**Kick-off: greenhouse crop-scouting robot**

Growers lose crop because nobody inspects every plant weekly. They need a battery-driven pipe-rail cart that carries a six-axis camera arm, crosses the concrete aisle by itself, enters each row and stops to inspect plants on either side.

**Where it runs**
- Rows: steel heating pipes, 45 to 51 mm outside diameter, 600 ± 5 mm between centres, crown 100 mm above the floor. At the aisle their last 500 mm slope down to a crown of 40 mm. The path between crops is 900 mm wide.
- Overall length at most 1,200 mm with the arm parked over the deck.
- Humid air, dripping water, dust and wet hands. It is not hosed down.

**What it must do**
- Travel at 0.8 m/s or more on the pipes.
- Run 4.5 hours on a 24 V system.
- Weigh no more than 180 kg.
- Carry 2 kg at the tool besides its cameras, in every pose, and reach at least 800 mm from shoulder to tool face.
- Hold the arm still when power fails.
- Take 400 N set down on the deck.
- Stop before it touches a person in the aisle. Staff must be able to push a dead cart away.

**What it must fit**
- Tool face to ISO 9409-1-50-4-M6.
- Our depth camera, 90 x 25 x 25 mm with two M3 holes 45 mm apart, looking ahead and also at the tool, plus one inspection camera.
- A 14-inch touchscreen for the grower.
- A hand dispenser for predatory mites, fed from a 300 ml bottle, giving 1 ml a turn within 15%. It rides along and lifts off.

**Business**
- 20 a year.
- Build cost under $40,000 each, and no more than $15,000 for all tooling.
- We are a small machine builder. We can't lay up composites, and two fitters do all the assembly.

---

**What the wheels and the arm must carry**

I budget 140 kg for the cart, but adding up the pieces gives about 158 kg, so I size with that. With 400 N on the deck and 2 kg at the tool, 158 x 9.81 + 400 + 20 = 1,970 N stands on the floor. The frame has no springs, so two diagonal wheels may carry everything. Each wheel is therefore sized for 1 kN.

For the arm, the worst pose is stretched out level. The payload alone asks 2 x 9.81 x 0.892 = 17.5 N m at the shoulder. With links and cameras I estimate 54 N m.

**Two floors, one set of wheels**

One option is separate rail wheels that are lowered at the row. That needs lifting gear at four corners. The other puts a rail drum beside each tyre on the same spindle, with nothing to move. I take the second.

The tyre is 240 mm and the drum 140 mm, so the tyre hangs 50 mm below the drum's tread. With the pipe's crown at 100 mm, it clears the floor by 50 mm. In the aisle the drums stand 50 mm up, so they pass over the pipes' low ends, and the slope then lifts the tyres.

A flange outside each drum guides the cart. Its face is a cone that falls back 8 mm between the tread and the rim. A 51 mm pipe touches it when its centre is 306.1 mm from the cart's middle, which gives 6.1 mm of play a side, or 12.2 mm in all. The gauge tolerance uses 5 mm of that.

The two rear wheels drive, each with 14 N m rated and 34 N m peak. That is 2 x 14 / 0.07 = 400 N on the pipes and 2 x 14 / 0.12 = 233 N on concrete, where rolling at 2% of the weight asks 31 N. The pipes' sloping ends rise 60 mm in 500 and ask at most 0.12 x 1,550 = 186 N more. At 820 degrees a second, the drums run at 1.0 m/s and the tyres at 1.72 m/s.

**Turning in the aisle**

Four fixed wheels could skid round. At a friction of 0.7 that takes 0.7 x 1,550 x 0.413 = 448 N m, or 448 / 0.712 x 0.12 = 76 N m at each driven wheel. The drives peak at 34. Castors would swing round whenever the cart backs out of a row, just as the drums need to stay in line.

So the front wheels steer, 25 degrees each way. A gear motor turns the left kingpin, and a tie rod with a right-hand and a left-hand end takes the right wheel along and sets the toe. The tyres run 216 mm outside their kingpins. If one tyre meets the drives' whole push, the kingpin sees 2 x 34 / 0.12 x 0.216 = 122 N m. A slip clutch set to 140 N m holds that and gives way to a harder blow, and welded stops end the lock at 30 degrees. The 300 to 1 gear hardly turns without power, so a cart that dies in a turn would keep its steering angle. A knob over the steering motor therefore opens the clutch by hand, within reach through the left side opening.

**Keeping the weight off the gearboxes**

Each wheel has its own 25 mm C45 spindle in two 6205 bearings, in a turned aluminium housing. The same cartridge stands upright as the kingpin, with a longer spindle tail on the left for the steering motor, so six serve the cart. The kingpin is the hard case: 1 kN x 0.216 m = 216 N m. Over 59 mm between bearing centres that is 3.7 kN each, against a static rating of 7.8 kN. The spindle bends at 32 x 216,000 / (π x 25³) = 141 MPa, against a yield of about 305 for normalised C45. A scrubbing tyre's side force and fatigue at the flange's corner must still be worked out.

At the rear, a dowelled aluminium post takes the kingpin's place. The carriers between kingpin and wheel are laser-cut 304, welded.

**A body without press tools**

At 20 a year, the frame is sawn S235 box tube, welded and powder coated, with an 8 mm axle plate over each pair of wheels. The panels are laser-cut 5052. They are 2 mm thick, but the deck is 3 mm, because at 2 mm it would dip 3.4 times as far under a load.

Four lithium iron phosphate packs hold 4 x 512 = 2,048 Wh and weigh 20 kg. Lead-acid at 30 to 40 Wh/kg would weigh 51 to 68 kg and take the cart past 180 kg.

Most of the electronics sit in a bought IP66 box between the side openings, and its lid comes out sideways. The computer is sealed to IP65, since it stands under the deck's fan opening, which lets drips through. Covers, console and dispenser are printed in PA12, because one mould of the console's size could take most of the tooling money.

**An arm we can build and afford**

A bought six-axis arm of this reach would probably use up more than half of the $40,000, so we build our own. Its lengths from shoulder to tool face are 410 + 208 + 106 + 106 + 62 = 892 mm. It stands near the rear axle and folds forward over the deck.

The links would be lightest in carbon, which we can't make. Milling closed hollow shapes from billet isn't possible in one piece. They are sand cast in A356 with 3.2 mm walls, from four patterns, with the joint seats bored and the screw holes drilled. The price is weight, and the joints must pay it.

**Six joints from two cartridges**

All joints share one layout in two sizes: frameless motor, strain wave gear, crossed roller output bearing, brake, two encoders and a round drive board. The turned parts are aluminium.

The large size serves base, shoulder and elbow. It gives 0.75 N m x 120 x 0.68 = 61 N m, and its reducer bears 64, so I rate it 60. A ratio of 100 would give 51 and fail the shoulder's 54. At the elbow the payload asks only 2 x 9.81 x 0.482 = 9.5 N m, and the base lifts nothing on a level floor.

The small size serves the wrist, rated 13 N m. The payload asks 2 x 9.81 x 0.168 = 3.3 N m there, before cameras and links.

The brakes hold 1.3 x 120 = 156 N m and 0.5 x 100 = 50 N m at the outputs, before gear friction. At 156 N m the upper arm's narrowest section sees about 31 MPa.

**Wires through joints that turn**

One 4 mm harness runs through an 8 mm bore in every joint. Base, forearm roll and tool roll have slip rings and turn without end, so the arm serves both sides of the row. The other three are limited to 129, 148 and 120 degrees each way.

Three stop buttons, two safety scanners and the release switches of the wheel brakes and the steering clutch all act through one safety relay.

**Putting it together and getting back in**

Frame and carriers are welded and drilled, and the frame is coated. Spindle cartridges are pressed on the bench and bolted on, then wheels, batteries, electronics and steering follow. The deck arrives dressed with console and fan.

The arm is built, wired and calibrated on its own, then set on two dowels and bolted from below. The panels follow, and the dispenser is set in its holster last. To open a joint, a fitter peels off a band and removes the screws under it.

**Check against the brief**

- Pipes: met, with 7.2 mm of play in all at the tightest, 51 mm pipe at 605 mm centres. I allow 4.6 mm of that for scatter in the welded and turned parts, which leaves 2.6. Another gauge needs other drums.
- Crossing the aisle and entering a row by itself: to be tested. The front depth camera, the inertial unit and the wheel encoders guide the cart.
- Path of 900 mm: met, 804 mm over the screw heads.
- Length: met, 1,095 mm from the front tyres, set straight, to the rear stop buttons. At full lock the outer tyre swings 86 mm further forward, which makes 1,181 mm.
- Rail speed: met by gearing, 1.0 m/s. Grip on wet pipes is to be tested.
- Run time: to be tested. The packs allow 2,048 / 4.5 = 455 W on average, at a nominal 25.6 V.
- Mass: met on the 158 kg sum, to be weighed.
- Reach: met, 892 mm.
- Payload: to be tested. The estimate is 54 of 60 N m with the payload's centre at the tool face, a thin margin. Every 100 mm beyond the face adds 2 N m. An adapter at the face may weigh 6 / (9.81 x 0.892) = 0.7 kg at most, or the shoulder needs a larger motor and gear.
- Holding without power: met, 156 against 54 N m at the shoulder, and 50 N m at the wrist, whose joints are rated 13.
- Deck load: to be tested. Plate formulas give a dip of 6 to 7 mm with clamped edges and 12 to 15 mm with hinged ones.
- Stopping for people: missed at the corners and the sides, to be tested straight ahead and behind. From 1.72 m/s I expect 0.96 m. The cart reaches up to 227 mm past its scanners, at the front tyre on full lock, so the 1.1 m field, if counted from them, must grow past 0.96 + 0.227 = 1.19 m. The running gear narrows the front scanner's view to 108 degrees, so the front corners are blind for the last 160 mm or so, the rear ones for about 35 mm, and the sides are not watched. Before release, safety scanners must watch all round the cart, and still fit the 900 mm path and the 1,200 mm length. The scanners stop only the wheels, so the arm must stay parked in the aisle. The safety relay must enforce that before release, too. It can't tell yet whether the cart is in the aisle or the arm is parked, so safe sensing of both has to be worked out. The model still lacks the all-round scanners and the relay's hold on the arm.
- Pushing by hand: to be tested. Each driven wheel's brake has a release lever under the side opening. If the cart dies in a turn, staff pull the steering clutch's knob, push the front wheels straight and let the clutch in again. With half the weight on these wheels, rolling round the kingpins asks 0.02 x 775 x 0.216 = 3.3 N m, and rubbing at the tyres' edges about 0.7 x 775 x 0.018 = 9.8 N m. That is 13 N m, or 13 / 0.216 = 60 N at one tyre. While the clutch is open, its switch keeps the stop circuit open, so the cart can't drive.
- Cameras: met, one depth camera ahead and one at the tool, each on M3 screws 45 mm apart, plus the inspection camera.
- Touchscreen: missed if it has any border, since its whole front, 326 x 144 mm, is 14.0 inches from corner to corner. It then needs a larger panel and console pocket.
- Tool face: met in its holes, four M6 on a 50 mm circle, a 31.5 mm pilot and a 6 mm pin, but missed in use, since the inspection camera's hood covers it. The rim is 74 mm against the standard's 63, so tools must centre on the pilot. A tool beside that camera needs an adapter, which isn't designed yet. Its place clear of both cameras' views has to be worked out, and its weight adds to the shoulder's load.
- Dispenser: to be tested. The pocket holds about 0.9 ml, inside the 15%, if the carrier fills it. That leaves only 0.06 ml for poor filling, so the pocket must grow from 11 to about 11.5 mm across, which gives 1 ml. Lifting off: met, it stands loose in its holster.
- Damp: to be tested on the whole cart.
- Cost, tooling and assembly: not costed. Before release, prices must be set against the $40,000 and $15,000, and the hours for 20 carts a year against two fitters. Shared cartridges, cast links, printed covers and a welded frame serve them. Motors, gears, output bearings and brakes made to order work against them.

Other trade-offs: the joints have no torque sensors, so contact shows only in motor current and gear twist. The arm's supply is capped at 12 A, so its moves must be planned to that. Turning toward the steering motor's side, the middle of the rear axle runs on a radius of 0.826 / tan 25° + 0.14 = 1.9 m and the outer front corner on 2.5 m, so entering a row may take some shunting.

design.py (build123d, millimetres) builds the pieces and their assembly, and ends with product, the parts list, where each made piece names the folder of its shop programs. Its other words: bodies: what moves as one, the first standing still; joins: how the copies of a body hold; joints: a tree, each at 0 in the pose drawn; flexible: thin and springy; loops: pins that close a linkage; couples: gears, screws, belts and cables; rolls: how it runs on the floor; cables: drawn only; order: each copy with the way it comes from, and how far; show: about six seconds of the product at work; along: threaded on before the wire is fixed; yearly: how many are made in a year; spec: the ratings, loads, sizes and flows of such a product; drives: what moves each axis; tools: tool points with their payload; tolerances: datums, sizes and fits that matter, by piece. Part 1 of 4:

FILE: design.py
"""Greenhouse mobile manipulator: a pipe-rail cart with steered front wheels and a six-axis camera arm."""

import math
from bisect import bisect
from collections import defaultdict
from functools import cache
from itertools import accumulate
from typing import NamedTuple

from build123d import *


# ---------------------------------------------------------------- body
LENGTH, WIDTH, DECK_Z, SKIRT_Z = 1050, 800, 620, 245
SHEET, DECK_T, BEND_R = 2, 3, 2
RETURN, SEAM, PANEL_PLAY = 13, 2, 2  # the side panels wrap the corners; gap to the end panels; room at each end for the welded frame's scatter
OPENING, LINTEL = 594, 45  # in each side
PANEL_HOLE, CONTROL_HOLE = 5, 22.3
CAMERA_Z, CAMERA_SLOT = 317, (86, 18)
STOP_X, SWITCH_X, CONTROL_Z = 250, 120, 530  # on the rear panel
CONTROLS = [("Stop button", -STOP_X), ("Main switch", -SWITCH_X), ("Buzzer", 0), ("Charge socket", SWITCH_X), ("Stop button", STOP_X)]

# ---------------------------------------------------------------- frame
TUBE, RAIL_W, TUBE_WALL, HEAVY_WALL, TUBE_INNER_R = 40, 60, 2, 3, 2  # the heavy wall is under the axle plates
RIVET_NUT, NUT_HOLE, VENT = (5.9, 6.9, 10.5, 4.5), (6, 6.9), 6  # body, head, length and thread; hole and countersink
BEARER_SLEEVE = (14, 2.5, TUBE - TUBE_WALL + 0.5)
FRAME_X, FRAME_Y, FRAME_TOP = WIDTH / 2 - SHEET, LENGTH / 2 - SHEET - PANEL_PLAY, DECK_Z - DECK_T
FRAME_LOW = 255
BED_Z = FRAME_LOW + TUBE  # top of the lower members
POST_X, CORNER_Y, INNER_Y = FRAME_X - TUBE / 2, FRAME_Y - TUBE / 2, 325
RAIL_X, RAIL_Z, END_RAIL_Y = FRAME_X - RAIL_W / 2, FRAME_TOP - TUBE / 2, FRAME_Y - RAIL_W / 2
RAIL_L, POST_L = 2 * FRAME_Y - 6, FRAME_TOP - TUBE - FRAME_LOW
END_RAIL_L, CROSS_L, SPINE_L = 2 * (FRAME_X - RAIL_W), 2 * (FRAME_X - TUBE), 2 * INNER_Y - TUBE
POST_Z, CROSS_Z = FRAME_LOW + POST_L / 2, FRAME_LOW + TUBE / 2
SPINE_X = 150
AXLE_Y, AXLE_PLATE_T, AXLE_PLATE_W = (CORNER_Y + INNER_Y) / 2, 8, 198
SHELF_Z = BED_Z + AXLE_PLATE_T
DECK_SCREW_X, DECK_SCREW_YS = 355, (-477, -260, -48, 123, 172, 280, 477)
END_SCREW_Y, FRONT_DECK_XS, REAR_DECK_XS = 477, (0,), (-160, 160)
LINTEL_YS, SIDE_SCREW_ZS = (-250, 0, 250), (CROSS_Z, 540)
CORNER_SCREW_ZS, LOW_SCREW_XS, HIGH_SCREW_XS, HIGH_SCREW_Z = (321, 527), (-302, -100, 100, 302), (-200, 200), 590

# ---------------------------------------------------------------- running gear
TYRE_D, TYRE_W, RIM_D, RIM_WEB = 240, 36, 180, 8
AXLE_Z = TYRE_D / 2
WEAR_HOLE, WEAR_HOLE_ANGLE = (7, 5), 30  # in the tread
PIPE_GAUGE, GAUGE_TOLERANCE, PIPE_DS = 600, 5, (45, 51)  # greenhouse pipe rail: centres, how far they may stray each way, and outside diameters
DRUM_D, DRUM_L, DRUM_WEB, DRUM_BORE = 140, 56, 15, 120  # runs on that pipe rail only; another gauge takes other drums
GUIDE_D, GUIDE_T, GUIDE_CONE = 204, 12, 8  # the face toward the pipe is a cone, which falls back so far from the drum's tread to the rim
KINGPIN_X, CHEEK_X = 140, 225
TOP_T, CHEEK_T, GUSSET_T, CARRIER_W, GUSSET = 10, 8, 4, 94, (52, 61)
GUSSET_HOLE, GUSSET_EDGE = 6, 11
TIE_PIN, TIE_Z, TIE_D = (12, 70), 170, 16  # the pins stand outside the kingpins, so the inner wheel turns further
STEER = 25
LOCK_STOP, LOCK_STOP_X = (40, 91, 8), 91  # its outer edge meets the inner wheel's carrier at 30 degrees
SPACER, POST_THREAD = (32, 17, 12.5), 18  # foot, nose and bore
DOWEL, DOWEL_SEAT, DOWEL_SLIP, POST_PIN_ANGLE = (6, 16), 5.98, 0.05, 22.5  # ISO 8734, pressed into one piece and sliding in the other
SPINDLE_D, SPINDLE_FLANGE, WHEEL_CIRCLE = 25, 64, 46
WHEEL_BEARING, END_PLAY, BEARING_SPACER = (25, 52, 15), 0.2, (26, 30)  # 6205
HOUSING_D, HOUSING_L, HOUSING_FLANGE, HOUSING_FLANGE_T, HOUSING_PILOT, HOUSING_CIRCLE = 64, 70, 90, 10, (60, 4), 76
HUB_Z, HUB_T, SPINDLE_TIP = 86, 12, 127  # along the spindle, from the housing's seat
JOURNAL_END, CLIP_GROOVE = -8, (23.9, 1.3)  # DIN 471 25 x 1.2
CARRIER_TOP = BED_Z - HUB_Z - AXLE_Z  # above the axle
REACH = CHEEK_X - KINGPIN_X
GEARBOX, GEARBOX_L, MOTOR_D, MOTOR_L, MOTOR_DROP, RELEASE_L = 84, 74, 64, 150, 16, 90
RELEASE_X, RELEASE_SWITCH = GEARBOX / 2 + MOTOR_L - 20, (14, 40, 12)  # the brake's lever along the motor; its switch: long, high over the motor's axis, wide
CLUTCH, STEERING_ENCODER, SLIP_TORQUE = (60, 26), (38, 18), 140  # diameter and height on the steering gear; N m
CLUTCH_KNOB = (14, 150, 180)  # pulled to open the clutch by hand: how far beside the kingpin, and the grip's start and end along the motor
ROD_END_BALL, ROD_END_W, ROD_END_EYE, ROD_END_STUD, ROD_END_SEAT, TIE_THREAD = 22.23, 16, (32, 12), (21, 54), 32, 27  # ISO 12240-4, M12
TIE_FLATS = (14, 16, 42)  # across, long and from the rod's end
TIE_L = 2 * (KINGPIN_X + TIE_PIN[0] - ROD_END_SEAT)
SPACER_L = AXLE_Z + CARRIER_TOP - TOP_T - TIE_Z - ROD_END_W / 2
BEARING_SPACER_L = HOUSING_L + HOUSING_PILOT[1] - 2 * WHEEL_BEARING[2]


class Tail(NamedTuple):
    """The end of a spindle that goes into a gear motor, with a key to DIN 6885 A in a P9 keyway"""

    d: float
    length: float
    key: tuple  # wide, high and long
    shaft_depth: float
    hub_depth: float

    end = property(lambda t: JOURNAL_END - t.length)
    key_z = property(lambda t: JOURNAL_END - t.length / 2)
    keyway = property(lambda t: t.key[0] - 0.03)
    floor = property(lambda t: t.d / 2 - t.shaft_depth)


WHEEL_TAIL = Tail(20, 37, (6, 6, 32), 3.5, 2.8)
# The front tyres run 216 outside their kingpins, so the drives' whole push on one of them asks 122 N m. The steering's clutch holds that, and slips under the gear's 160:
# a blow swings the wheel toward its lock stop, with 71 MPa on the key and 52 in the tail.
STEERING_TAIL = Tail(24, 70, (8, 7, 63), 4, 3.3)

# ---------------------------------------------------------------- electrics
BATTERY, BATTERY_X, TERMINAL_Y = (88, 200, 165), 308, 70
STRAP_W, STRAP_FOOT, STRAP_HOLE_X, STRAP_SINK, STRAP_PAD = 30, 24, 61, 4, (78, 25, 4)
STRAP_H = BATTERY[2] - STRAP_SINK + 0.75 * STRAP_PAD[2]  # the foam pad is squeezed by a quarter
BOARD_PLATE, BOARD_PLATE_Y, BOARD_SCREW_Y = (360, 480, 6), 52, 230
BOX, BOX_WALL, LID_H, LID_SCREWS = (400, 500, 140), 4, 20, (380, 380)
GLAND_SIZES = {12: ("Cable gland", 15, 21, 7, 26), 20: ("Motor cable gland", 25, 27, 13, 35)}  # by thread: spanner, height, thickest cable, and room along the wall
GLAND_ROWS = {"front": (0, (12, 12, 20, *[12] * 7)), "rear": (0, (12, 20, *[12] * 11)), "left": (147, (20, 12)), "right": (134, (12, 20, 12))}  # the row's middle, and its threads
LOOM_Z = 105  # the cables' height over the plate
UNIT_EAR, UNIT_FOOT = 7, 3
UNITS = {  # length over the ears, width and height, then each place on the plate
    "Wheel controller": ((150, 90, 35), (-90, 170)), "Contactor": ((80, 55, 60), (40, 170), (130, 170)),
    "Safety relay": ((110, 70, 70), (-115, 70)), "Fuse block": ((130, 70, 38), (15, 70)), "Precharge unit": ((84, 56, 40), (130, 70)),
    "Brake chopper": ((90, 50, 30), (-120, -20)), "Inertial unit": ((56, 40, 22), (-20, -20)), "Router": ((100, 60, 28), (100, -20)),
    "Converter": ((110, 60, 30), (-110, -105)), "Bus bar": ((130, 40, 32), (25, -105)), "Charge relay": ((64, 40, 35), (135, -105)),
    "Steering driver": ((110, 60, 28), (-85, -185))}
COMPUTER, RESISTOR = (170, 120, 55), (170, 60, 30)  # on the front axle plate under the fan, and on the rear one
THERMAL_SWITCH, THERMAL_SWITCH_X = (17, 36), -30  # potted onto the resistor: diameter and top
SCANNER, SCANNER_HEAD, SCANNER_SCREWS = (80, 80, 48), (72, 54, 85), (50, 30)  # case; the window's diameter at foot and tip, and the height over all
SCANNER_Y, SCAN_Z, SCAN_PLANE = 392, 190, 65  # one hangs under each axle plate and looks out over the tie rod's height; its beam lies so far from its base
HANGER, HANGER_W, HANGER_SCREWS = (70, BED_Z - SCAN_Z - SCAN_PLANE - SHEET, 24), 50, (102, 30)  # inside, height and foot
DEPTH_CAMERA, CAMERA_SCREWS = (90, 25, 25), 45
BRACKET, BRACKET_SCREWS = (70, 20, 28), [(-25, 14), (25, 14)]
BRACKET_Y = -FRAME_Y + 0.5 + DEPTH_CAMERA[2]

# ---------------------------------------------------------------- on the deck
PRINT_WALL, PILOT_35, PILOT_29, BOSS_H, PILOT_L = 3, 2.8, 2.3, 17, 14
CONSOLE_AT, CONSOLE_L, CONSOLE_FOOT = (-203, -500), 340, 139
SCREEN_TILT, SLOPE_L, SLOPE_LOW = 30, 156, (-157, 92)
SCREEN, SCREEN_BACK, SCREEN_SCREWS = (144, 326, 7), (70, 190, 12), (36, 250)
SCREEN_FLOOR, SCREEN_BED, GUTTER, DRAIN = 6, (126, 308), 2.6, 3  # the screen lies on a raised bed, with a gutter round it
GASKET, GASKET_PLAY = (5, 4), 0.5  # wide and thick, squeezed by 35% in the gutter
CONSOLE_SCREWS = [(x, y) for x in (-13, -126) for y in (50, 315)]
END_PLATE_SCREWS, SERVICE_HOLE = ((-49, 108), (-49, 33), (-110, 71)), (-69, 71, 52)
CONSOLE_CABLE = (-75, 250)
CONSOLE_BUTTONS, CONSOLE_BUTTON_Z = {"Stop button": 130, "Reset button": 190}, 80  # in the console's back wall
HOLSTER_AT, HOLSTER, HOLSTER_FLOOR, HOLSTER_NOTCH_Z, HOLSTER_SCREW_X = (-26, -237), (94, 66, 57), 4, 25, 38
DISPENSER, DISPENSER_COVER, COVER_SCREW_Z = (58, 54, 98), (40, 74, 3), 18
DOSE_D, DOSE_Z, DOSE_POCKET, DOSE_FLANGE, DOSE_WING, DOSE_SEAL, DOSE_SEAL_Z = 20, 59, (11, 10), (25, 2), 14, (17, 2), 12  # 1 ml a turn
DOSE_LEAD, DOSE_LEAD_R = 0.6, 0.5  # rise and edge radius of the ramp that leads the drum's O-ring in; the ring stops short of funnel and chute
BOTTLE_D, BOTTLE_H, BOTTLE_NECK, BOTTLE_SHOULDER, BOTTLE_WALL = 56, 152, 44, (21, 35), 1
BOTTLE_CAP, CAP_FLOOR, CAP_OPENING = (48, 10), 1.5, 30  # GPI 45-400
FAN_Y, FAN, FAN_T, FAN_PITCH, GRILLE_D, GRILLE_T = -372, 120, 25, 105, 100, 3
GROMMET, GROMMET_ROOM = (15, 20, 25, 2), 27  # bore, hole, flange and its thickness

# ---------------------------------------------------------------- arm
ARM_Y, ARM_PLATE, ARM_PLATE_Y, BEARER_Y, ARM_BOLT_X = 345, (220, 200, 12), 10, 70, 88
RING_D, RING_H, FOOT_CIRCLE, COLUMN_H, COLUMN_FLOOR, COLUMN_PILOT = 95, 39, 66, 127, 8, (54, 3)
RING_CIRCLE, RING_THREAD, FOOT_THREAD = 74, 20, 14  # the arm is bolted on from below
COLUMN_CABLE_Z, BUSH = 45, (8, 12, 6)
BACKPACK, BACKPACK_FLANGE, BACKPACK_SCREWS, BACKPACK_CABLE = (140, 90, 122), 16, [(-50, 98), (50, 98)], (54, 40)
CONTROLLER, CONTROLLER_Y, CONTROLLER_SCREWS = (96, 24, 86), 72, 110
SHOULDER_L, UPPER_L, FOREARM_L, WRIST_L, FLANGE_L = 128, 410, 208, 106, 62
SHOULDER_SEAM, ELBOW_SEAM = 5, 6  # how far these seams lie beside the axis before or after them
POSE = (-2, 17, 123, 0, -41, 0)
LIMITS = (None, 129, 148, None, 120, None)
LINK_WALL, LINK_DRAFT = 3.2, 1.2
BAND_W, BAND_T, BAND_TAPE, COLLAR, RADIAL_Z = 20, 1.1, 0.05, 2, 11

# Links along x: x, half width, inner and outer face, how full the section is on each side, and its widest line.
SHOULDER_ROWS = [(20, 47, -47, 47, 2, 2, 0), (36, 47, -47, 47, 2, 2, 0), (49, 47, -47, 47.2, 2, 2, 0), (56, 46, -39, 47.4, 2, 2, 4), (63, 44, -20, 47.7, 2, 2.2, 13),
                 (70, 42, 1, 48.5, 2.1, 2.4, 21), (78, 40.5, 15, 49.7, 2.4, 2.7, 27), (90, 41, 19, 51.5, 2.8, 3, 28), (110, 45.5, 19, 53.1, 3, 3.2, 28), (128, 47.6, 19, 53.5, 3, 3.2, 28)]
UPPER_HALF = [(0, 47.6, 24, 58.5, 3, 3.2, 33), (18, 45.5, 24, 58.3, 3, 3.2, 33), (42, 38.5, 25, 57.2, 2.8, 3, 35), (70, 32, 26, 55, 2.6, 2.8, 38), (120, 32, 21, 51, 2.5, 2.6, 35), (205, 35, 14, 48, 2.5, 2.6, 31)]
UPPER_ROWS = UPPER_HALF + [(UPPER_L - x, *rest) for x, *rest in UPPER_HALF[-2::-1]]
FOREARM_ROWS = [(20, 37, -37, 37, 2, 2, 0), (34, 37, -37, 37.3, 2, 2, 0), (48, 37, -36.5, 38, 2, 2, 0), (72, 36, -26, 40, 2, 2.1, 6), (100, 34.5, -4, 42.5, 2.2, 2.3, 18),
                (126, 33.5, 13, 45.5, 2.4, 2.6, 27), (150, 35, 19, 48.5, 2.7, 2.9, 29), (170, 40, 19, 50.8, 2.9, 3.1, 28), (190, 45.5, 18, 52.2, 3, 3.2, 27), (208, 47.6, 18, 52.5, 3, 3.2, 27)]
WRIST_ROWS = [(20, 37, -37, 37, 2, 2, 0), (32, 37, -37, 37.6, 2, 2, 0), (41, 36, -36.5, 39, 2, 2, 0), (48, 32.8, -30, 40.5, 2, 2, 4), (54, 30.8, -12, 42.8, 2, 2.1, 14),
              (60, 29.5, 8, 45.3, 2, 2.3, 25), (66, 29, 19, 47.8, 2.3, 2.6, 31), (76, 30.5, 23, 50.7, 2.7, 3, 32), (92, 35.8, 23, 52.6, 3, 3.2, 31), (106, 37.6, 23, 53, 3, 3.2, 31)]


class Joint(NamedTuple):
    """One size of joint. z runs along its axis from the seam toward the output. All but skin are."""

    skin: float  # diameter of the links round it
    seat: float  # where the links slide on
    radial: tuple  # angles of the screws that hold a link
    radial_l: float
    top: float  # outer face of the bell
    plate: float  # its thickness
    nose: float  # output bearing and gear sleeve
    race: float  # the rollers' circle
    ring_w: float
    bell_circle: float
    bell_bolt: float
    bell_bolts: int
    bell_bolt_l: float
    gear: float  # circular spline
    gear_w: float
    gear_circle: float
    gear_bolt: float
    gear_bolts: int
    gear_bolt_l: float
    pitch: float  # of the teeth
    cup: float  # depth of the flexspline beyond the circular spline
    boss: float
    boss_t: float
    boss_bore: float
    boss_circle: float
    boss_bolt: float
    boss_bolt_l: float
    boss_pin: tuple  # two dowels share the circle with six screws
    stator: float
    stack: float
    coil: float  # height of the end windings
    air: float  # the stator's bore
    rotor: float  # the rotor's bore
    lead: float  # radius at which the motor's leads leave
    brake_d: float
    ratio: int
    rated: float  # N m
    peak: float
    speed: float  # degrees a second

    rebate = property(lambda j: j.skin - 2 * BAND_T)
    pilot = property(lambda j: round(j.pitch) + 3)
    ring_top = property(lambda j: j.top - j.plate)
    ring_low = property(lambda j: j.ring_top - j.ring_w)
    gear_top = property(lambda j: j.ring_low - j.cup)
    gear_low = property(lambda j: j.gear_top - j.gear_w)
    bulkhead = property(lambda j: j.gear_low - BULKHEAD)
    stack_top = property(lambda j: j.bulkhead - COIL_GAP - j.coil)
    stack_low = property(lambda j: j.stack_top - j.stack)
    shield = property(lambda j: j.stack_low - j.coil - COIL_GAP)
    housing_end = property(lambda j: j.shield - SHIELD_STEP)
    brake = property(lambda j: j.shield - SHIELD_T)
    board = property(lambda j: j.brake - BRAKE_T - BRAKE_POST)
    tube_end = property(lambda j: j.board - BOARD_T - TUBE_PROUD)
    clamp = property(lambda j: j.ring_low - j.boss_t)
    tube_top = property(lambda j: j.clamp - CLAMP_T + TUBE_SEAT[-1])
    shield_circle = property(lambda j: min(j.stator + 7, j.seat - 6.5))
    seal_z = property(lambda j: j.gear_top + 8)


BULKHEAD, COIL_GAP, SHIELD_T, SHIELD_STEP, SHIELD_BOSS = 6.2, 0.8, 4, 1.5, 2
ROTOR_BEARING, SHAFT_BORE, SHAFT_END = (15, 24, 5), 11, 14  # 6802
CABLE_TUBE, TUBE_PROUD, TUBE_BEARING, TUBE_PITCH, TUBE_NOSE = (10, 8), 1.8, (10, 15, 4), 0.5, 9.3  # 6700; M10 x 0.5
TUBE_SEAT = (2.5, 9, 10.5)  # how deep in the clamp ring the pilot, the thread and its run-out end
TUBE_HEX, BRAKE_HEX, HEX_PLAY = 12, 13.5, 0.06  # across the flats of the socket that tightens the tube, and of the brake disc's bore
BRAKE_SEAT, BRAKE_LINING, BRAKE_HUB_END = 14.8, (-1, -2.4), -3  # over the corners of the shaft's hexagon; the disc's faces, from the brake's seat
BRAKE_T, BRAKE_POST, POST_CIRCLE, POST_ANGLE, POST_DEPTH = 9, 4, 41, 65, 6
BOARD_D, BOARD_FLAT, BOARD_T, BOARD_BORE, BOARD_HOLE, SENSOR_R = 58, 23, 1.6, 19.5, 2.7, 12.5
MAGNET, CODE_DISC = (13, 18, 4), (17, 28, 0.2)  # bore, outside, thickness
CODE_HUB, CODE_HUB_Z, CODE_HUB_PRESS = (13, 18), (-3.5, -7.1, -9.6, -11.1), 0.03  # from the brake's seat: its start, the bearing's shoulder, its flange and the disc
CLAMP_T, CLAMP_PILOT, SEAL_CORD, BELL_GAP = 3, 6, 1.5, 0.25
BELL_RELIEF, RELIEF_END, SEAL_RAMP = 0.6, RADIAL_Z + 2.7, 20  # the O-ring passes the bell's tapped holes untouched, and enters its bore on this slope
MOTOR_ANGLE, BRAKE_ANGLE, LEAD_NOTCH, MOTOR_SOCKET_R, BRAKE_SOCKET_R = 180, 90, 10, 23, 26  # these sockets lie on the board's motor side
SOCKET_X, SOCKET_Y, SOCKET_Z = 22.5, 9.2, 1  # mouths of the harness sockets, on the flat: in at +y, out at -y; power on top, signals below
HARNESS, HARNESS_BEND, HARNESS_Z = 4, 12, 7  # the bundle, its bend radius and its height over the board
BRIDGE_Z, BRIDGE_T, BRIDGE_W, BRIDGE_FOOT = 2.3, 2, 7.5, 2  # what stands on two of the board's screws
SLIP_RINGS = {"Base slip ring": (22, 40), "Wrist slip ring": (15.5, 17)}
SLIP_Z, SLIP_STUB, SLIP_LEAD_Z, SLIP_SLEEVE = 3.3, (6, 8), 8.5, 5  # over the board: the capsule's face and its leads
WRIST_SOCKET, WRIST_PLUG, PLUG_DEPTH = (16, 20, 6), (10, 17, 4), 6  # on the last joint's bell
LARGE = Joint(94, 82, (50, 90, 130, 230, 270, 310), 10, 47, 5, 70, 51, 11, 40, 4, 12, 12, 70, 7.5, 62, 3, 12, 40, 50.8, 21.3, 32, 4, 16, 24, 5, 16, (4, 12), 70, 10, 5, 51, 40, 31, 56, 120, 60, 85, 80)
SMALL = Joint(74, 64, (60, 180, 300), 8, 42, 4, 52, 36, 10, 28, 3, 10, 10, 50, 6, 44, 2.5, 6, 35, 35.6, 18.5, 23, 3, 12, 17.4, 3, 12, (3, 8), 50, 8, 4, 35, 26, 22.2, 40, 100, 13, 34, 70)

# ---------------------------------------------------------------- tool
TOOL_CIRCLE, TOOL_PILOT, TOOL_PIN, FLANGE_WALL = 50, 31.5, 6, 12  # ISO 9409-1-50-4-M6
VISION, VISION_RISE, VISION_NECK, SADDLE_T, SADDLE_ANGLE = (96, 31, 30), 77, 56, 3, 58
VISION_CABLE_Z, CAMERA_BODY, HOOD_SLEEVE = 43, (32, 32, 42), (6.4, 9, 13, 1)
HOOD_D, HOOD_L, HOOD_FACE, HOOD_BACK, VISOR, HOOD_SCREW_X, LENS_HOLE = 80, 80, (70, 52), 5, 9, 28, 26.3
HOOD_ROWS = [(0, HOOD_D, HOOD_D, 39), (24, HOOD_D, HOOD_D, 38), (52, 77, 69, 24), (HOOD_L, *HOOD_FACE, 9)]  # z, width, height, corner

WAVE_PRESS = 0.04  # the wave generator on the rotor shaft

# Threads: pitch, clearance hole; heads: diameter, height, key.
PITCH = {2.5: 0.45, 3: 0.5, 4: 0.7, 5: 0.8, 6: 1, 8: 1.25, 12: 1.75}
CLEAR = {2.5: 2.9, 3: 3.4, 4: 4.5, 5: 5.5, 6: 6.6, 8: 9, 12: 12.5}
CAP_HEAD = {2.5: (4.5, 2.5, 2), 3: (5.5, 3, 2.5), 4: (7, 4, 3), 5: (8.5, 5, 4), 6: (10, 6, 5), 8: (13, 8, 6), 12: (18, 12, 10)}
BUTTON_HEAD = {3: (5.7, 1.65, 2), 4: (7.6, 2.2, 2.5)}
SUNK_HEAD = {3: (6.72, 1.86, 2), 4: (8.96, 2.48, 2.5), 8: (17.92, 4.96, 5)}
PAN_HEAD = {2.9: (5.5, 2.4), 3.5: (6.6, 2.9)}
SINK = 0.2  # countersunk heads lie this far under the face

UP, DOWN = (Align.CENTER, Align.CENTER, Align.MIN), (Align.CENTER, Align.CENTER, Align.MAX)
FLIP = Rot(180, 0, 0)


# ================================================================ sketches that many pieces share
def polar(radius, angle, z=0):
    return Vector(radius * math.cos(math.radians(angle)), radius * math.sin(math.radians(angle)), z)


def circle_of(diameter, count, start=0):
    return [tuple(polar(diameter / 2, start + 360 * k / count))[:2] for k in range(count)]


def grid(across, along):
    return [(x * across / 2, y * along / 2) for x in (-1, 1) for y in (-1, 1)]


HOUSING_BOLTS, GEARBOX_BOLTS = circle_of(HOUSING_CIRCLE, 4), circle_of(HOUSING_CIRCLE, 4, 45)
FOOT_BOLTS, TOOL_BOLTS = circle_of(FOOT_CIRCLE, 4, 45), circle_of(TOOL_CIRCLE, 4, 45)
RING_BOLTS, RING_PINS = circle_of(RING_CIRCLE, 4), circle_of(RING_CIRCLE, 2, 45)
STRAP_SCREWS, CAMERA_SPOTS = circle_of(2 * STRAP_HOLE_X, 2), circle_of(CAMERA_SCREWS, 2)


def broken(profile):
    """The corners (radius, z) of a turned outline; a third number chamfers that corner."""
    corners = []
    for before, here, after in zip([profile[-1], *profile], profile, [*profile[1:], profile[0]]):
        if len(here) == 2:
            corners.append(here)
            continue
        for other in (before, after):
            part = here[2] / math.dist(here[:2], other[:2])
            corners.append(tuple(a + (b - a) * part for a, b in zip(here[:2], other)))
    return corners


def half_section(profile):
    with BuildSketch(Plane.XZ) as half:
        with BuildLine():
            Polyline(*broken(profile), close=True)
        make_face()
    return half.sketch


def ring(bore, outside, low, high, edge=0):
    return [(d / 2, z, edge) if edge and d else (d / 2, z) for d, z in ((bore, low), (outside, low), (outside, high), (bore, high))]


def turned(profile):
    with BuildPart() as part:
        revolve(half_section(profile), Axis.Z)
    return part.part


def tapped(d, depth):
    """A blind tapped hole going down from z = 0: its thread, and the tap drill's run-out."""
    core, deep = (d - PITCH[d]) / 2, depth + 2 * PITCH[d]
    return turned([(0, 0), (d / 2, 0), (d / 2, -depth), (core, -depth), (core, -deep), (0, -deep - 0.6 * core)])


def dowel_hole():
    """A blind hole going down from z = 0, reamed undersize for half of a dowel, and the drill's run-out."""
    seat, deep, core = DOWEL_SEAT / 2, DOWEL[1] / 2 + 1, DOWEL[0] / 2 - 0.1
    return turned([(0, 0), (seat, 0), (seat, -deep), (core, -deep), (core, -deep - 1), (0, -deep - 1 - 0.36 * core)])


def countersunk(d, depth):
    """A clearance hole going down from z = 0, for an ISO 10642 head."""
    mouth, hole = SUNK_HEAD[d][0] / 2 + SINK, CLEAR[d] / 2
    return turned([(0, 0.5), (mouth + 0.5, 0.5), (hole, hole - mouth), (hole, -depth), (0, -depth)])


def round_hexagon(across, low, high):
    """What a cutter takes away to leave six flats for a hexagon of this size."""
    with BuildPart() as chips:
        with BuildSketch(Plane.XY.offset(low)):
            Circle(across)
            RegularPolygon((across - HEX_PLAY) / 2, 6, major_radius=False, mode=Mode.SUBTRACT)
        extrude(amount=high - low)
    return chips.part


def radially(radius, angles, z):
    """Places on a cylinder about z, each with its own z pointing outward."""
    return [Rot(0, 0, a) * Pos(radius, 0, z) * Rot(0, 90, 0) for a in angles]


def hat_section(inside, height, foot):
    """A bent strip over something so wide and high, with a foot on each side; its feet lie on z = 0."""
    x, mid = inside / 2 + SHEET / 2, SHEET / 2
    end = inside / 2 + SHEET + foot
    with BuildSketch(Plane.XZ) as hat:
        with BuildLine():
            FilletPolyline((-end, mid), (-x, mid), (-x, height + mid), (x, height + mid), (x, mid), (end, mid), radius=BEND_R + mid)
        trace(line_width=SHEET)
    return hat.sketch


# ================================================================ arm links: sand castings, parted on their middle plane
def link_section(x, half, z0, z1, inner, outer, mid):
    """The outline across the link at x. inner, outer: 2 is an ellipse, 3 full. Both sides lean away from the parting."""
    edges = []
    for high, power in ((z1 - mid, outer), (z0 - mid, inner)):
        lean = math.copysign(math.tan(math.radians(LINK_DRAFT)), high)
        quarter = [(half * math.cos(t) ** (2 / power), math.sin(t) ** (2 / power)) for t in (k * math.pi / 200 for k in range(100))] + [(0, 1)]
        for side in (1, -1):
            fine = [Vector(x, side * y, mid + (high - lean * y) * part) for y, part in quarter]
            run = [0, *accumulate((b - a).length for a, b in zip(fine, fine[1:]))]
            spots = [(bisect(run, s := run[-1] * k / 5) - 1, s) for k in range(1, 5)]
            points = [fine[0], *(fine[i] + (fine[i + 1] - fine[i]) * ((s - run[i]) / (run[i + 1] - run[i])) for i, s in spots), fine[-1]]
            ways = [Vector(0, 0, math.copysign(run[-1] / 5, high)), Vector(0, -side, lean) * (run[-1] / 5)]
            edges.append(Edge.make_spline(points, ways, parameters=list(range(6)), scale=False))
    return Wire(edges)


def even(rows, count):
    """Rows at even steps, on curves that pass through the given ones and never overshoot them."""
    steps = [math.hypot(b[0] - a[0], 0.4 * max(abs(v - u) for u, v in zip(a[1:4], b[1:4]))) for a, b in zip(rows, rows[1:])]
    rates = [[(v - u) / h for u, v in zip(a, b)] for a, b, h in zip(rows, rows[1:], steps)]
    slopes = [rates[0], *([2 * p * q / (p + q) if p * q > 0 else 0 for p, q in zip(a, b)] for a, b in zip(rates, rates[1:])), rates[-1]]
    out = []
    for i in range(count):
        s, k = i * sum(steps) / (count - 1), 0
        while k < len(steps) - 1 and s > steps[k]:
            s, k = s - steps[k], k + 1
        t, h = s / steps[k], steps[k]
        out.append(tuple((1 + 2 * t) * (1 - t) ** 2 * a + t * (1 - t) ** 2 * h * p + t * t * (3 - 2 * t) * b + t * t * (t - 1) * h * q for a, b, p, q in zip(rows[k], rows[k + 1], slopes[k], slopes[k + 1])))
    return out


def hollowed(rows, wall):
    """The rows of the room that a ball of the wall's radius leaves inside."""
    fine, out = even(rows, 400), []
    for x, *rest in fine[::7]:
        near = [(r, math.sqrt(wall**2 - (r[0] - x) ** 2)) for r in fine if abs(r[0] - x) < wall]
        out.append((x, min(r[1] - w for r, w in near), max(r[2] + w for r, w in near), min(r[3] - w for r, w in near), *rest[3:]))
    return out


def head(row, way):
    """Rows that close a link in a round head about the joint's axis at this row."""
    x, half, z0, z1, inner, outer, mid = row
    along = [math.sin(math.radians(a)) for a in (12, 24, 36, 48, 58, 67, 74, 80, 84)]
    return [(x + way * half * u, half * math.sqrt(1 - u * u), mid + (z0 - mid) * (1 - u**inner) ** (1 / inner), mid + (z1 - mid) * (1 - u**outer) ** (1 / outer), inner, outer, mid) for u in along]


def lofted(rows, wall=0, heads=1):
    rows = [r for r in hollowed(rows, wall) if heads == 2 or r[0] > BAND_W + 3] if wall else rows
    rows = (head(rows[0], -1)[::-1] if heads == 2 else []) + rows + head(rows[-1], 1)
    return Solid.make_loft([link_section(*r) for r in even(rows, 40)])


ALONG = Location(Plane((0, 0, 0), x_dir=(0, 0, 1), z_dir=(1, 0, 0)))  # a joint on the link's own axis; its x points to the strap


def across(x, seam, toward=-1):
    """A joint across the link at x; its own x points to the rest of the link."""
    return Location(Plane((x, 0, -seam), x_dir=(toward, 0, 0), z_dir=(0, 0, 1)))


# Each link: its rows, and its two mouths (size of joint, place with z leading inward, how deep the barrel runs into the head).
LINKS = {"shoulder": (SHOULDER_ROWS, ((LARGE, ALONG, 0), (LARGE, across(SHOULDER_L, SHOULDER_SEAM), 34))),
         "upper arm": (UPPER_ROWS, ((LARGE, across(0, 0, 1), 34), (LARGE, across(UPPER_L, 0), 34))),
         "forearm": (FOREARM_ROWS, ((SMALL, ALONG, 0), (LARGE, across(FOREARM_L, ELBOW_SEAM), 34))),
         "wrist": (WRIST_ROWS, ((SMALL, ALONG, 0), (SMALL, across(WRIST_L, 0), 32)))}


@cache
def link_outside(name):
    """Where a barrel meets its strap the pattern gets a wiped fillet of R 3, which isn't drawn"""
    rows, mouths = LINKS[name]
    with BuildPart() as outside:
        add(lofted(rows, heads=sum(bool(deep) for _, _, deep in mouths)))
        for j, place, deep in mouths:
            barrel = [(j.skin / 2 - 0.3, BAND_W), (j.skin / 2 - 0.6, deep), (0, deep)] if deep else [(j.rebate / 2, BAND_W + 2), (0, BAND_W + 2)]
            add(place * turned([(0, COLLAR), (j.rebate / 2, COLLAR), *([(j.rebate / 2, BAND_W)] if deep else []), *barrel]))
    return outside.part


@cache
def link_room(name):
    rows, mouths = LINKS[name]
    with BuildPart() as room:
        add(lofted(rows, LINK_WALL, sum(bool(deep) for _, _, deep in mouths)))
        for j, place, deep in mouths:
            wide, end = j.seat / 2 + 0.5, (deep + 2 if deep else BAND_W + 8)
            add(place * turned([(0, BAND_W - 3), (j.seat / 2 - 2, BAND_W - 3), (wide, BAND_W + 1), (wide, end - 1), (0, end + 1)]))
    return room.part


def cast_link(name):
    with BuildPart() as link:
        add(link_outside(name))
        add(link_room(name), mode=Mode.SUBTRACT)
        for j, place, _ in LINKS[name][1]:
            r = j.seat / 2
            add(place * turned([(0, COLLAR), (r + 0.5, COLLAR), (r, COLLAR + 0.5), (r, BAND_W + 2), (0, BAND_W + 2)]), mode=Mode.SUBTRACT)  # H7 seat
            with Locations(*[place * at for at in radially(j.rebate / 2, j.radial, RADIAL_Z)]):
                add(countersunk(4, 7), mode=Mode.SUBTRACT)
    return link.part


def make_shoulder():
    return cast_link("shoulder")


def make_upper_arm():
    return cast_link("upper arm")


def make_forearm():
    return cast_link("forearm")


def make_wrist_link():
    return cast_link("wrist")


def make_band(j):
    """Slit, sprung over a link's screws and laid on peelable adhesive tape."""
    with BuildPart() as band:
        revolve(half_section(ring(j.rebate + 2 * BAND_TAPE, j.skin, 0.4, BAND_W - 0.2)), Axis.Z)
        Box(j.skin, 0.6, 3 * BAND_W, align=(Align.MIN, Align.CENTER, Align.CENTER), mode=Mode.SUBTRACT)
    return band.part


# ================================================================ joints, in two sizes
def gear_bolts(j):
    return circle_of(j.gear_circle, j.gear_bolts, 180 / j.gear_bolts)


def bell_bolts(j):
    return circle_of(j.bell_circle, j.bell_bolts, 180 / j.bell_bolts)


def boss_pins(j):
    return circle_of(j.boss_circle, 2)


def boss_bolts(j):
    return [spot for k, spot in enumerate(circle_of(j.boss_circle, 8)) if k % 4]


def shield_bolts(j):
    return circle_of(j.shield_circle, 3, 30)


def post_pattern(diameter):
    return circle_of(diameter, 2, POST_ANGLE) + circle_of(diameter, 2, -POST_ANGLE)


def brake_bolts(j):
    return post_pattern(j.brake_d + 1)


POSTS = post_pattern(POST_CIRCLE)
GEAR_THREAD, SHIELD_THREAD = 5, 5.5


def bell_profile(j):
    seat, bore, waist, collar, hub = j.seat / 2 - 0.02, j.nose / 2 + BELL_GAP, j.nose / 2 + 2.75, j.rebate / 2 - 0.3, j.race / 2 - 0.5
    mouth, land = bore + BELL_RELIEF, RELIEF_END + BELL_RELIEF / math.tan(math.radians(SEAL_RAMP))
    return [(mouth, 0.5, 0.8), (collar, 0.5, 0.3), (collar, COLLAR, 0.3), (seat, COLLAR), (seat, BAND_W - 2), (waist, BAND_W + 1), (waist, j.top, 3), (6, j.top, 1.5), (6, j.ring_top),
            (hub + 0.02, j.ring_top), (hub + 0.02, j.ring_top - 0.7), (bore, j.ring_top - 0.7), (bore, land), (mouth, RELIEF_END)]


def make_bell(j):
    """The output: it reaches back over the gear to the seam, and carries the next link."""
    with BuildPart() as bell:
        revolve(half_section(bell_profile(j)), Axis.Z)
        with Locations(*[(x, y, j.top) for x, y in bell_bolts(j)]):
            add(countersunk(j.bell_bolt, j.plate + 1), mode=Mode.SUBTRACT)
        with Locations(*radially(j.seat / 2, j.radial, RADIAL_Z)):
            Hole(2, (j.seat - j.nose) / 2 + 1)  # M4
    return bell.part


def seal_floor(j):
    return j.nose / 2 + BELL_GAP - 0.85 * SEAL_CORD


def seal_size(j):
    return round(2 * seal_floor(j)), SEAL_CORD


def sleeve_profile(j):
    out, floor = j.nose / 2, seal_floor(j)
    return [(j.pilot / 2, j.gear_top, 0.3), (out, j.gear_top, 0.3), (out, j.seal_z - 1), (floor, j.seal_z - 1), (floor, j.seal_z + 1), (out, j.seal_z + 1), (out, j.ring_low, 0.3), (j.pilot / 2, j.ring_low, 0.3)]


def make_sleeve(j):
    with BuildPart() as sleeve:
        revolve(half_section(sleeve_profile(j)), Axis.Z)
        with Locations(*gear_bolts(j)):
            Hole(CLEAR[j.gear_bolt] / 2)
    return sleeve.part


def motor_housing_profile(j):
    seat, collar, nose, bore, pocket = j.seat / 2 - 0.02, j.rebate / 2 - 0.3, j.nose / 2 - 0.5, j.stator / 2 + 0.02, ROTOR_BEARING[1] / 2
    spigot, tail, floor = j.pilot / 2 - 0.02, min(j.seat / 2 - 0.5, j.shield_circle / 2 + 4), j.bulkhead + ROTOR_BEARING[2]
    return [(10, j.gear_low - 0.2), (spigot - 1.5, j.gear_low - 0.2), (spigot - 1.5, j.gear_low + 1), (spigot, j.gear_low + 1, 0.3), (spigot, j.gear_low), (nose, j.gear_low, 0.3), (nose, -0.5),
            (collar, -0.5, 0.3), (collar, -COLLAR, 0.3), (seat, -COLLAR), (seat, 2 - BAND_W), (tail, 1 - BAND_W - (seat - tail) / 2), (tail, j.housing_end, 0.4), (bore, j.housing_end, 0.4), (bore, j.stack_top),
            (bore - 1.12, j.stack_top), (bore - 1.12, j.bulkhead), (pocket, j.bulkhead, 0.3), (pocket, floor), (10, floor)]


def make_motor_housing(j):
    with BuildPart() as housing:
        revolve(half_section(motor_housing_profile(j)), Axis.Z)
        with Locations(*[(x, y, j.gear_low) for x, y in gear_bolts(j)]):
            Hole(j.gear_bolt / 2, BULKHEAD)  # tapped through
        with Locations(*[Pos(x, y, j.housing_end) * FLIP for x, y in shield_bolts(j)]):
            add(tapped(3, SHIELD_THREAD + 1), mode=Mode.SUBTRACT)
        with Locations(*radially(j.seat / 2, j.radial, -RADIAL_Z)):
            Hole(2, (j.seat - j.stator) / 2 + 2)  # M4
    return housing.part


def shield_profile(j):
    pocket, top, rim = ROTOR_BEARING[1] / 2, j.shield + SHIELD_BOSS, min(j.seat / 2 - 0.5, j.shield_circle / 2 + 4)
    floor = top - ROTOR_BEARING[2] - 0.15  # end play of the rotor
    return [(10, j.brake), (rim, j.brake, 0.4), (rim, j.housing_end, 0.3), (j.stator / 2, j.housing_end), (j.stator / 2, j.shield, 0.3), (pocket + 3, j.shield), (pocket + 3, top, 0.5), (pocket, top, 0.3), (pocket, floor), (10, floor)]


def make_end_shield(j):
    with BuildPart() as shield:
        revolve(half_section(shield_profile(j)), Axis.Z)
        with Locations(*shield_bolts(j)):
            Hole(CLEAR[3] / 2)
        with Locations(*brake_bolts(j)):
            Hole(2.5 / 2)  # M2.5
        with BuildSketch(Plane.XY.offset(j.brake)):  # the motor's sleeved lead is laid in from the side, with its plug on
            with Locations(polar(j.lead + LEAD_NOTCH, MOTOR_ANGLE)):
                SlotCenterToCenter(2 * LEAD_NOTCH, LEAD_NOTCH, rotation=MOTOR_ANGLE)
        extrude(amount=SHIELD_T, mode=Mode.SUBTRACT)
    return shield.part


def shaft_profile(j):
    journal, press, bore, seat, shoulder = ROTOR_BEARING[0] / 2 + 0.005, (SHAFT_END + WAVE_PRESS) / 2, SHAFT_BORE / 2, j.rotor / 2 - 0.02, 8.75
    end, hub, stub, rear, top = j.brake + CODE_HUB_Z[1] + 0.3, j.brake + CODE_HUB_Z[0], (CODE_HUB[0] + CODE_HUB_PRESS) / 2, j.shield + SHIELD_BOSS, j.stack_top + 2
    return [(bore, end), (stub, end, 0.3), (stub, hub), (BRAKE_SEAT / 2, hub, 0.1), (BRAKE_SEAT / 2, j.brake + 0.2), (journal, j.brake + 0.7), (journal, rear), (shoulder, rear), (shoulder, j.stack_low - 2),
            (seat, j.stack_low - 2, 0.4), (seat, top), (seat + 1.5, top), (seat + 1.5, top + 1.5), (shoulder, top + 1.5), (shoulder, j.bulkhead), (journal, j.bulkhead), (journal, j.gear_low + 0.5, 0.2), (press, j.gear_low + 0.5),
            (press, j.gear_top, 0.3), (bore, j.gear_top)]


def make_rotor_shaft(j):
    """The brake disc floats on its hexagon, 1 toward the counter plate and 0.5 toward the encoder hub."""
    with BuildPart() as shaft:
        revolve(half_section(shaft_profile(j)), Axis.Z)
        add(round_hexagon(BRAKE_HEX, j.brake + CODE_HUB_Z[1], j.brake), mode=Mode.SUBTRACT)
    return shaft.part


def clamp_ring_profile(j, thread=CABLE_TUBE[0]):
    low, high, rim, spigot = j.clamp - CLAMP_T, j.ring_low + CLAMP_PILOT, j.boss / 2 + 0.5, j.boss_bore / 2 - 0.02
    (pilot, threaded, step), (r, bore), core = (low + z for z in TUBE_SEAT), (d / 2 for d in CABLE_TUBE), (CABLE_TUBE[0] - TUBE_PITCH) / 2
    steps = [(core, threaded), (r, threaded)] if thread == CABLE_TUBE[0] else [(core, pilot), (r, pilot)]
    return [(r, low, 0.3), (rim, low, 0.3), (rim, j.clamp, 0.3), (spigot, j.clamp), (spigot, high, 0.3), (bore, high, 0.5), (bore, step), (core, step), *steps]


def make_clamp_ring(j):
    """Centres the flexspline on the output bearing, spreads its screws' load and shuts in its dowels. The cable tube is screwed against its step."""
    with BuildPart() as clamp:
        revolve(half_section(clamp_ring_profile(j)), Axis.Z)
        with Locations(*boss_bolts(j)):
            Hole(j.boss_bolt / 2 + 0.15)
    return clamp.part


def cable_tube_profile(j):
    r, bore, seat, collar = CABLE_TUBE[0] / 2 - 0.015, CABLE_TUBE[1] / 2, MAGNET[0] / 2 - 0.02, MAGNET[0] / 2 + 0.7
    end, shoulder, nose = j.tube_end, j.tube_end + MAGNET[2], j.tube_top - TUBE_SEAT[2] + TUBE_SEAT[1] - 0.3
    return [(bore + 1.1, end), (seat, end, 0.2), (seat, shoulder), (collar, shoulder), (collar, shoulder + 0.8), (r, shoulder + 0.8), (r, nose - 0.3), (TUBE_NOSE / 2, nose), (TUBE_NOSE / 2, j.tube_top),
            (bore, j.tube_top), (bore, end + 3.4), (bore + 0.3, end + 1.4)]


def make_cable_tube(j):
    """It goes in from the board's side with retaining compound, and a socket on its flared head draws it to 3 N m. Then the output encoder's magnet is glued over the hexagon's corners."""
    with BuildPart() as tube:
        revolve(half_section(cable_tube_profile(j)), Axis.Z)
        add(round_hexagon(TUBE_HEX, j.tube_end, j.tube_end + MAGNET[2]), mode=Mode.SUBTRACT)
    return tube.part

def code_hub_profile():
    (bore, body), (start, shoulder, flange, face), pocket = (d / 2 for d in CODE_HUB), CODE_HUB_Z, TUBE_BEARING[1] / 2 + 0.02
    pilot, rim = CODE_DISC[0] / 2 - 0.02, CODE_DISC[1] / 2
    return [(bore, start, 0.3), (body, start, 0.3), (body, flange), (rim, flange, 0.3), (rim, face), (pilot, face), (pilot, face - 0.5), (pocket, face - 0.5, 0.3), (pocket, shoulder), (bore, shoulder)]


def make_encoder_hub():
    """Carries the motor's code disc, and the sealed bearing that steadies the cable tube and shuts the gear's grease in. A puller grips its flange."""
    return turned(code_hub_profile())


def make_drive_board():
    with BuildPart() as board:
        Cylinder(BOARD_D / 2, BOARD_T, align=UP)
        split(bisect_by=Plane.YZ.offset(BOARD_FLAT), keep=Keep.BOTTOM)
        Hole(BOARD_BORE / 2)
        with Locations(*POSTS):
            Hole(BOARD_HOLE / 2)
    return board.part


def bridge(hub, bore):
    """A hub over the cable tube's end, on two feet. The board's top is z = 0."""
    with BuildPart() as part:
        with BuildSketch(Plane.XY.offset(BRIDGE_Z)):
            SlotCenterToCenter(POST_CIRCLE, BRIDGE_W, rotation=-POST_ANGLE)
            Circle(bore / 2, mode=Mode.SUBTRACT)
        extrude(amount=BRIDGE_T)
        revolve(hub, Axis.Z)
        with Locations(*POSTS[2:]):
            Cylinder(BRIDGE_W / 2, BRIDGE_Z, align=UP)
            with Locations((0, 0, BRIDGE_Z + BRIDGE_T)):
                CounterBoreHole(CLEAR[2.5] / 2, CAP_HEAD[2.5][0] / 2 + 0.3, BRIDGE_Z + BRIDGE_T - BRIDGE_FOOT)
    return part.part


def make_harness_guide():
    """The harness is clipped onto its trumpet, and so hangs free in the middle of the tube that turns round it."""
    saddle, crest, lip, rim = HARNESS_BEND - HARNESS / 2, HARNESS_Z - HARNESS / 2, 6.4, HARNESS_BEND + 1.5
    with BuildSketch(Plane.XZ) as trumpet:
        with Locations((HARNESS_BEND, crest - saddle)):
            Circle(saddle - 0.05)
        with Locations((lip, BRIDGE_Z)):
            Rectangle(rim - lip, crest, align=Align.MIN, mode=Mode.INTERSECT)
    with BuildPart() as guide:
        add(bridge(trumpet.sketch, 2 * (lip + 2.5)))
        with Locations((HARNESS_BEND - 0.5, 0, BRIDGE_Z + 1)):
            Box(3, HARNESS + 3, HARNESS_Z + 0.5 - BRIDGE_Z, align=UP)
        with Locations(Pos(HARNESS_BEND, 0, HARNESS_Z - 0.05) * Rot(0, 90, 0)):
            Cylinder(HARNESS / 2 + 0.15, 6, mode=Mode.SUBTRACT)
    return guide.part


def make_slip_ring_mount(d, _):
    bore = d / 2 + 0.15
    cup = half_section([(bore - 1.5, BRIDGE_Z), (bore + 2, BRIDGE_Z), (bore + 2, SLIP_LEAD_Z + 2), (bore, SLIP_LEAD_Z + 2, 0.5), (bore, SLIP_Z), (bore - 1.5, SLIP_Z)])
    with BuildPart() as mount:
        add(bridge(cup, 2 * bore + 2))
        with Locations((d / 2, 0, SLIP_LEAD_Z - 1.5)):
            Box(d, 11, SLIP_LEAD_Z, align=UP, mode=Mode.SUBTRACT)  # for the leads
    return mount.part


def make_bearing_outer_ring(j):
    race, top, mid, roller = j.race / 2, j.ring_top - 1, j.ring_low + j.ring_w / 2 - 0.5, 1.6 if j is LARGE else 0.8
    with BuildPart() as outer:
        revolve(half_section([(race, j.ring_low - 1), (j.pilot / 2 - 0.02, j.ring_low - 1, 0.3), (j.pilot / 2 - 0.02, j.ring_low), (j.nose / 2, j.ring_low, 0.3), (j.nose / 2, top, 0.3), (race, top),
                              (race, mid + roller), (race + roller, mid), (race, mid - roller)]), Axis.Z)
        with Locations(*[(x, y, top) for x, y in gear_bolts(j)]):
            CounterBoreHole(CLEAR[j.gear_bolt] / 2, CAP_HEAD[j.gear_bolt][0] / 2 + 0.25, top - gear_bolt_seat(j))
    return outer.part


def gear_bolt_seat(j):
    return j.gear_low - GEAR_THREAD + j.gear_bolt_l


def make_bearing_inner_ring(j):
    race, mid, roller = j.race / 2 - 0.5, j.ring_low + j.ring_w / 2 - 0.5, 1.6 if j is LARGE else 0.8
    with BuildPart() as inner:  # the row of crossed rollers is the ridge
        revolve(half_section([(j.boss_bore / 2, j.ring_low, 0.3), (race, j.ring_low), (race, mid - roller - 0.47), (race + roller + 0.47, mid), (race, mid + roller + 0.47), (race, j.ring_top, 0.3), (j.boss_bore / 2, j.ring_top, 0.3)]), Axis.Z)
        with Locations(*bell_bolts(j)):
            Hole(j.bell_bolt / 2)
        with Locations(*boss_bolts(j)):
            Hole(j.boss_bolt / 2)
        with Locations(*boss_pins(j)):
            Hole(j.boss_pin[0] / 2)
    return inner.part


def make_circular_spline(j):
    teeth, pilot = j.pitch / 2 + 0.05, j.pilot / 2
    with BuildPart() as spline:  # its fine teeth are a smooth face
        revolve(half_section([(teeth, j.gear_low + 1.2), (pilot, j.gear_low + 1.2), (pilot, j.gear_low), (j.gear / 2, j.gear_low, 0.4), (j.gear / 2, j.gear_top, 0.4), (pilot - 0.02, j.gear_top),
                              (pilot - 0.02, j.gear_top + 1.2, 0.3), (teeth, j.gear_top + 1.2)]), Axis.Z)
        with Locations(*gear_bolts(j)):
            Hole(CLEAR[j.gear_bolt] / 2)
    return spline.part


def make_flexspline(j):
    r, t, face, mouth = j.pitch / 2 - 0.15, 0.55, j.ring_low, j.gear_low + 1.3
    with BuildPart() as cup:
        revolve(half_section([(j.boss_bore / 2, face), (j.boss / 2, face), (j.boss / 2, face - 1), (r - 0.3, face - 1, 2), (r - 0.3, j.gear_top + 0.5), (r, j.gear_top), (r, mouth), (r - 0.3 - t, mouth),
                              (r - 0.3 - t, face - 1 - t, 1.7), (j.boss / 2, face - 1 - t), (j.boss / 2, j.clamp), (j.boss_bore / 2, j.clamp)]), Axis.Z)
        with Locations(*boss_bolts(j)):
            Hole(j.boss_bolt / 2 + 0.15)
        with Locations(*boss_pins(j)):
            Hole(j.boss_pin[0] / 2 + 0.01)
    return cup.part


def make_wave_generator(j):
    r, low = j.pitch / 2 - 1.05, j.gear_low + 1.5
    with BuildPart() as plug:  # the groove is the gap between the races of its thin bearing
        revolve(half_section([(SHAFT_END / 2, j.gear_low + 0.5), (9, j.gear_low + 0.5), (9, low), (r, low), (r, j.gear_top), (r - 1.2, j.gear_top), (r - 1.2, j.gear_top - 1.5), (r - 4, j.gear_top - 1.5),
                              (r - 4, j.gear_top), (SHAFT_END / 2, j.gear_top)]), Axis.Z)
    return plug.part


def make_stator(j):
    out, air, high, low = j.stator / 2, j.air / 2, j.stack_top + j.coil, j.stack_low - j.coil
    with BuildPart() as stator:
        revolve(half_section([(air, j.stack_low), (air + 1.3, j.stack_low), (air + 1.3, low, 1), (out - 1.8, low, 1), (out - 1.8, j.stack_low), (out, j.stack_low), (out, j.stack_top), (out - 1.8, j.stack_top),
                              (out - 1.8, high, 1), (air + 1.3, high, 1), (air + 1.3, j.stack_top), (air, j.stack_top)]), Axis.Z)
        with Locations((0, 0, j.stack_low)), PolarLocations(air, 18):
            Box(2.4, 1.2, j.stack, align=UP, mode=Mode.SUBTRACT)  # slot mouths
    return stator.part


def make_rotor(j):
    out = j.air / 2 - 0.6
    with BuildPart() as rotor:
        revolve(half_section(ring(j.rotor, 2 * out, j.stack_low - 2, j.stack_top + 2)), Axis.Z)
        with Locations((0, 0, j.stack_low - 2)), PolarLocations(out, 20):
            Box(3, 0.5, j.stack + 4, align=UP, mode=Mode.SUBTRACT)  # between the magnets
    return rotor.part


def make_code_disc():
    return turned(ring(*CODE_DISC[:2], -CODE_DISC[2], 0))


def make_output_encoder_ring():
    return turned(ring(*MAGNET[:2], 0, MAGNET[2], 0.3))


def make_brake_body(j):
    """It hangs below z = 0 by four ears. Four posts carry the board: tapped on the large one, on the ears of the small one."""
    r = j.brake_d / 2
    with BuildPart() as brake:
        revolve(half_section([(r - 3, 0), (r, 0), (r, -BRAKE_T, 0.5), (10, -BRAKE_T), (10, -2.6), (r - 3, -2.6)]), Axis.Z)
        revolve(half_section(ring(20, j.brake_d - 5, -0.8, 0)), Axis.Z)
        with Locations(*[(x, y, -BRAKE_T - BRAKE_POST) for x, y in POSTS]):
            Cylinder(2.75, BRAKE_POST + 1, align=UP)
            Cylinder(2.5 / 2, POST_DEPTH, align=UP, mode=Mode.SUBTRACT)
        with Locations(*brake_bolts(j)):
            Cylinder(2.75, BRAKE_T, align=DOWN)
            Hole(CLEAR[2.5] / 2)
    return brake.part


def make_brake_disc(j):
    """Drawn released. The springs push it against the counter plate, so that both linings hold."""
    r, (front, back) = j.brake_d / 2 - 3.5, BRAKE_LINING
    with BuildPart() as disc:
        revolve(half_section([(0, front), (r, front), (r, back), (9, back), (9, BRAKE_HUB_END), (0, BRAKE_HUB_END)]), Axis.Z)
        with BuildSketch():
            RegularPolygon(BRAKE_HEX / 2, 6, major_radius=False)
        extrude(amount=BRAKE_HUB_END, mode=Mode.SUBTRACT)
        chamfer(disc.edges().filter_by(GeomType.LINE).group_by(Axis.Z)[-1], 0.3)
    return disc.part


def make_slip_ring_stator(d, long):
    """A capsule; its face is z = 0."""
    return turned([(SLIP_STUB[0] / 2 + 0.05, 0), (d / 2, 0, 0.3), (d / 2, long, 0.8), (0, long), (0, long - 1), (d / 4 + 0.5, long - 1), (d / 4 + 0.5, 2), (SLIP_STUB[0] / 2 + 0.05, 2)])


def make_slip_ring_rotor(d, long):
    r, end = SLIP_STUB[0] / 2, -SLIP_STUB[1]
    return turned([(0, end), (r, end, 0.4), (r, 2.05), (d / 4, 2.05), (d / 4, long - 1.05), (0, long - 1.05)])


def make_coupling_sleeve():
    """Soft, so that the slip ring's rotor follows the tube's turn and not its run-out."""
    return turned(ring(SLIP_STUB[0] - 0.2, CABLE_TUBE[1] + 0.2, 0, SLIP_SLEEVE))


def plug_section(play):
    """Across the wrist's plug, at the floor of its socket. Two cut corners key it."""
    with BuildSketch(Plane.YZ.offset(WRIST_SOCKET[0] / 2 - PLUG_DEPTH)) as section:
        with Locations((0, WRIST_SOCKET[2] / 2)):
            Rectangle(WRIST_PLUG[1] + play, WRIST_PLUG[2] + play)
        chamfer(section.vertices().group_by(Axis.Y)[-1], 1.2)
    return section.sketch


def make_wrist_socket():
    """It lies over the bell's hole. The slip ring's leads, once threaded through the tube, are pushed into it from below."""
    with BuildPart() as socket:
        Box(*WRIST_SOCKET, align=UP)
        fillet(socket.edges().filter_by(Axis.Z), 0.8)
        extrude(plug_section(0.1), PLUG_DEPTH, mode=Mode.SUBTRACT)
    return socket.part


def make_wrist_plug():
    """Its contacts and latch aren't drawn"""
    with BuildPart() as plug:
        extrude(plug_section(0), WRIST_PLUG[0])
        chamfer(plug.edges().group_by(Axis.X)[0], 0.3)
    return plug.part


# ================================================================ arm: foot and tool
def base_ring_profile():
    pilot = COLUMN_PILOT[0] / 2 + 0.02
    return [(pilot, 0, 0.5), (RING_D / 2, 0, 0.5), (RING_D / 2, RING_H, 0.8), (pilot, RING_H, 0.5)]


def make_base_ring():
    with BuildPart() as base:
        revolve(half_section(base_ring_profile()), Axis.Z)
        with Locations(*[(x, y, RING_H) for x, y in FOOT_BOLTS]):
            add(tapped(6, FOOT_THREAD), mode=Mode.SUBTRACT)
        with Locations(*[Pos(x, y) * FLIP for x, y in RING_BOLTS]):
            add(tapped(8, RING_THREAD), mode=Mode.SUBTRACT)
        with Locations(*[Pos(x, y) * FLIP for x, y in RING_PINS]):
            add(dowel_hole(), mode=Mode.SUBTRACT)
    return base.part


def column_profile():
    j, (pilot, deep) = LARGE, COLUMN_PILOT
    return [(22, -deep, 0.5), (pilot / 2, -deep, 0.5), (pilot / 2, 0), (j.skin / 2, 0, 0.5), (j.skin / 2, COLUMN_H - BAND_W, 0.3), (j.rebate / 2, COLUMN_H - BAND_W), (j.rebate / 2, COLUMN_H - COLLAR, 0.3),
            (j.seat / 2, COLUMN_H - COLLAR, 0.5), (j.seat / 2, COLUMN_FLOOR), (22, COLUMN_FLOOR, 0.5)]


def make_column():
    with BuildPart() as column:
        revolve(half_section(column_profile()), Axis.Z)
        with Locations(*FOOT_BOLTS):
            Hole(CLEAR[6] / 2)
        with Locations(*radially(LARGE.rebate / 2, LARGE.radial, COLUMN_H - RADIAL_Z)):
            add(countersunk(4, 7), mode=Mode.SUBTRACT)
        with Locations(*radially(LARGE.skin / 2, [0], COLUMN_CABLE_Z)):
            Hole(BUSH[1] / 2, 8)  # the harness
    return column.part


def backpack_outline(inset):
    w, _, h = BACKPACK
    with BuildSketch(Plane.XZ) as outline:
        with Locations((0, -inset)):
            Rectangle(w - 2 * inset, h, align=(Align.CENTER, Align.MIN))
        chamfer(outline.vertices().group_by(Axis.Y)[-1], 25 - 0.6 * inset)
    return outline.sketch
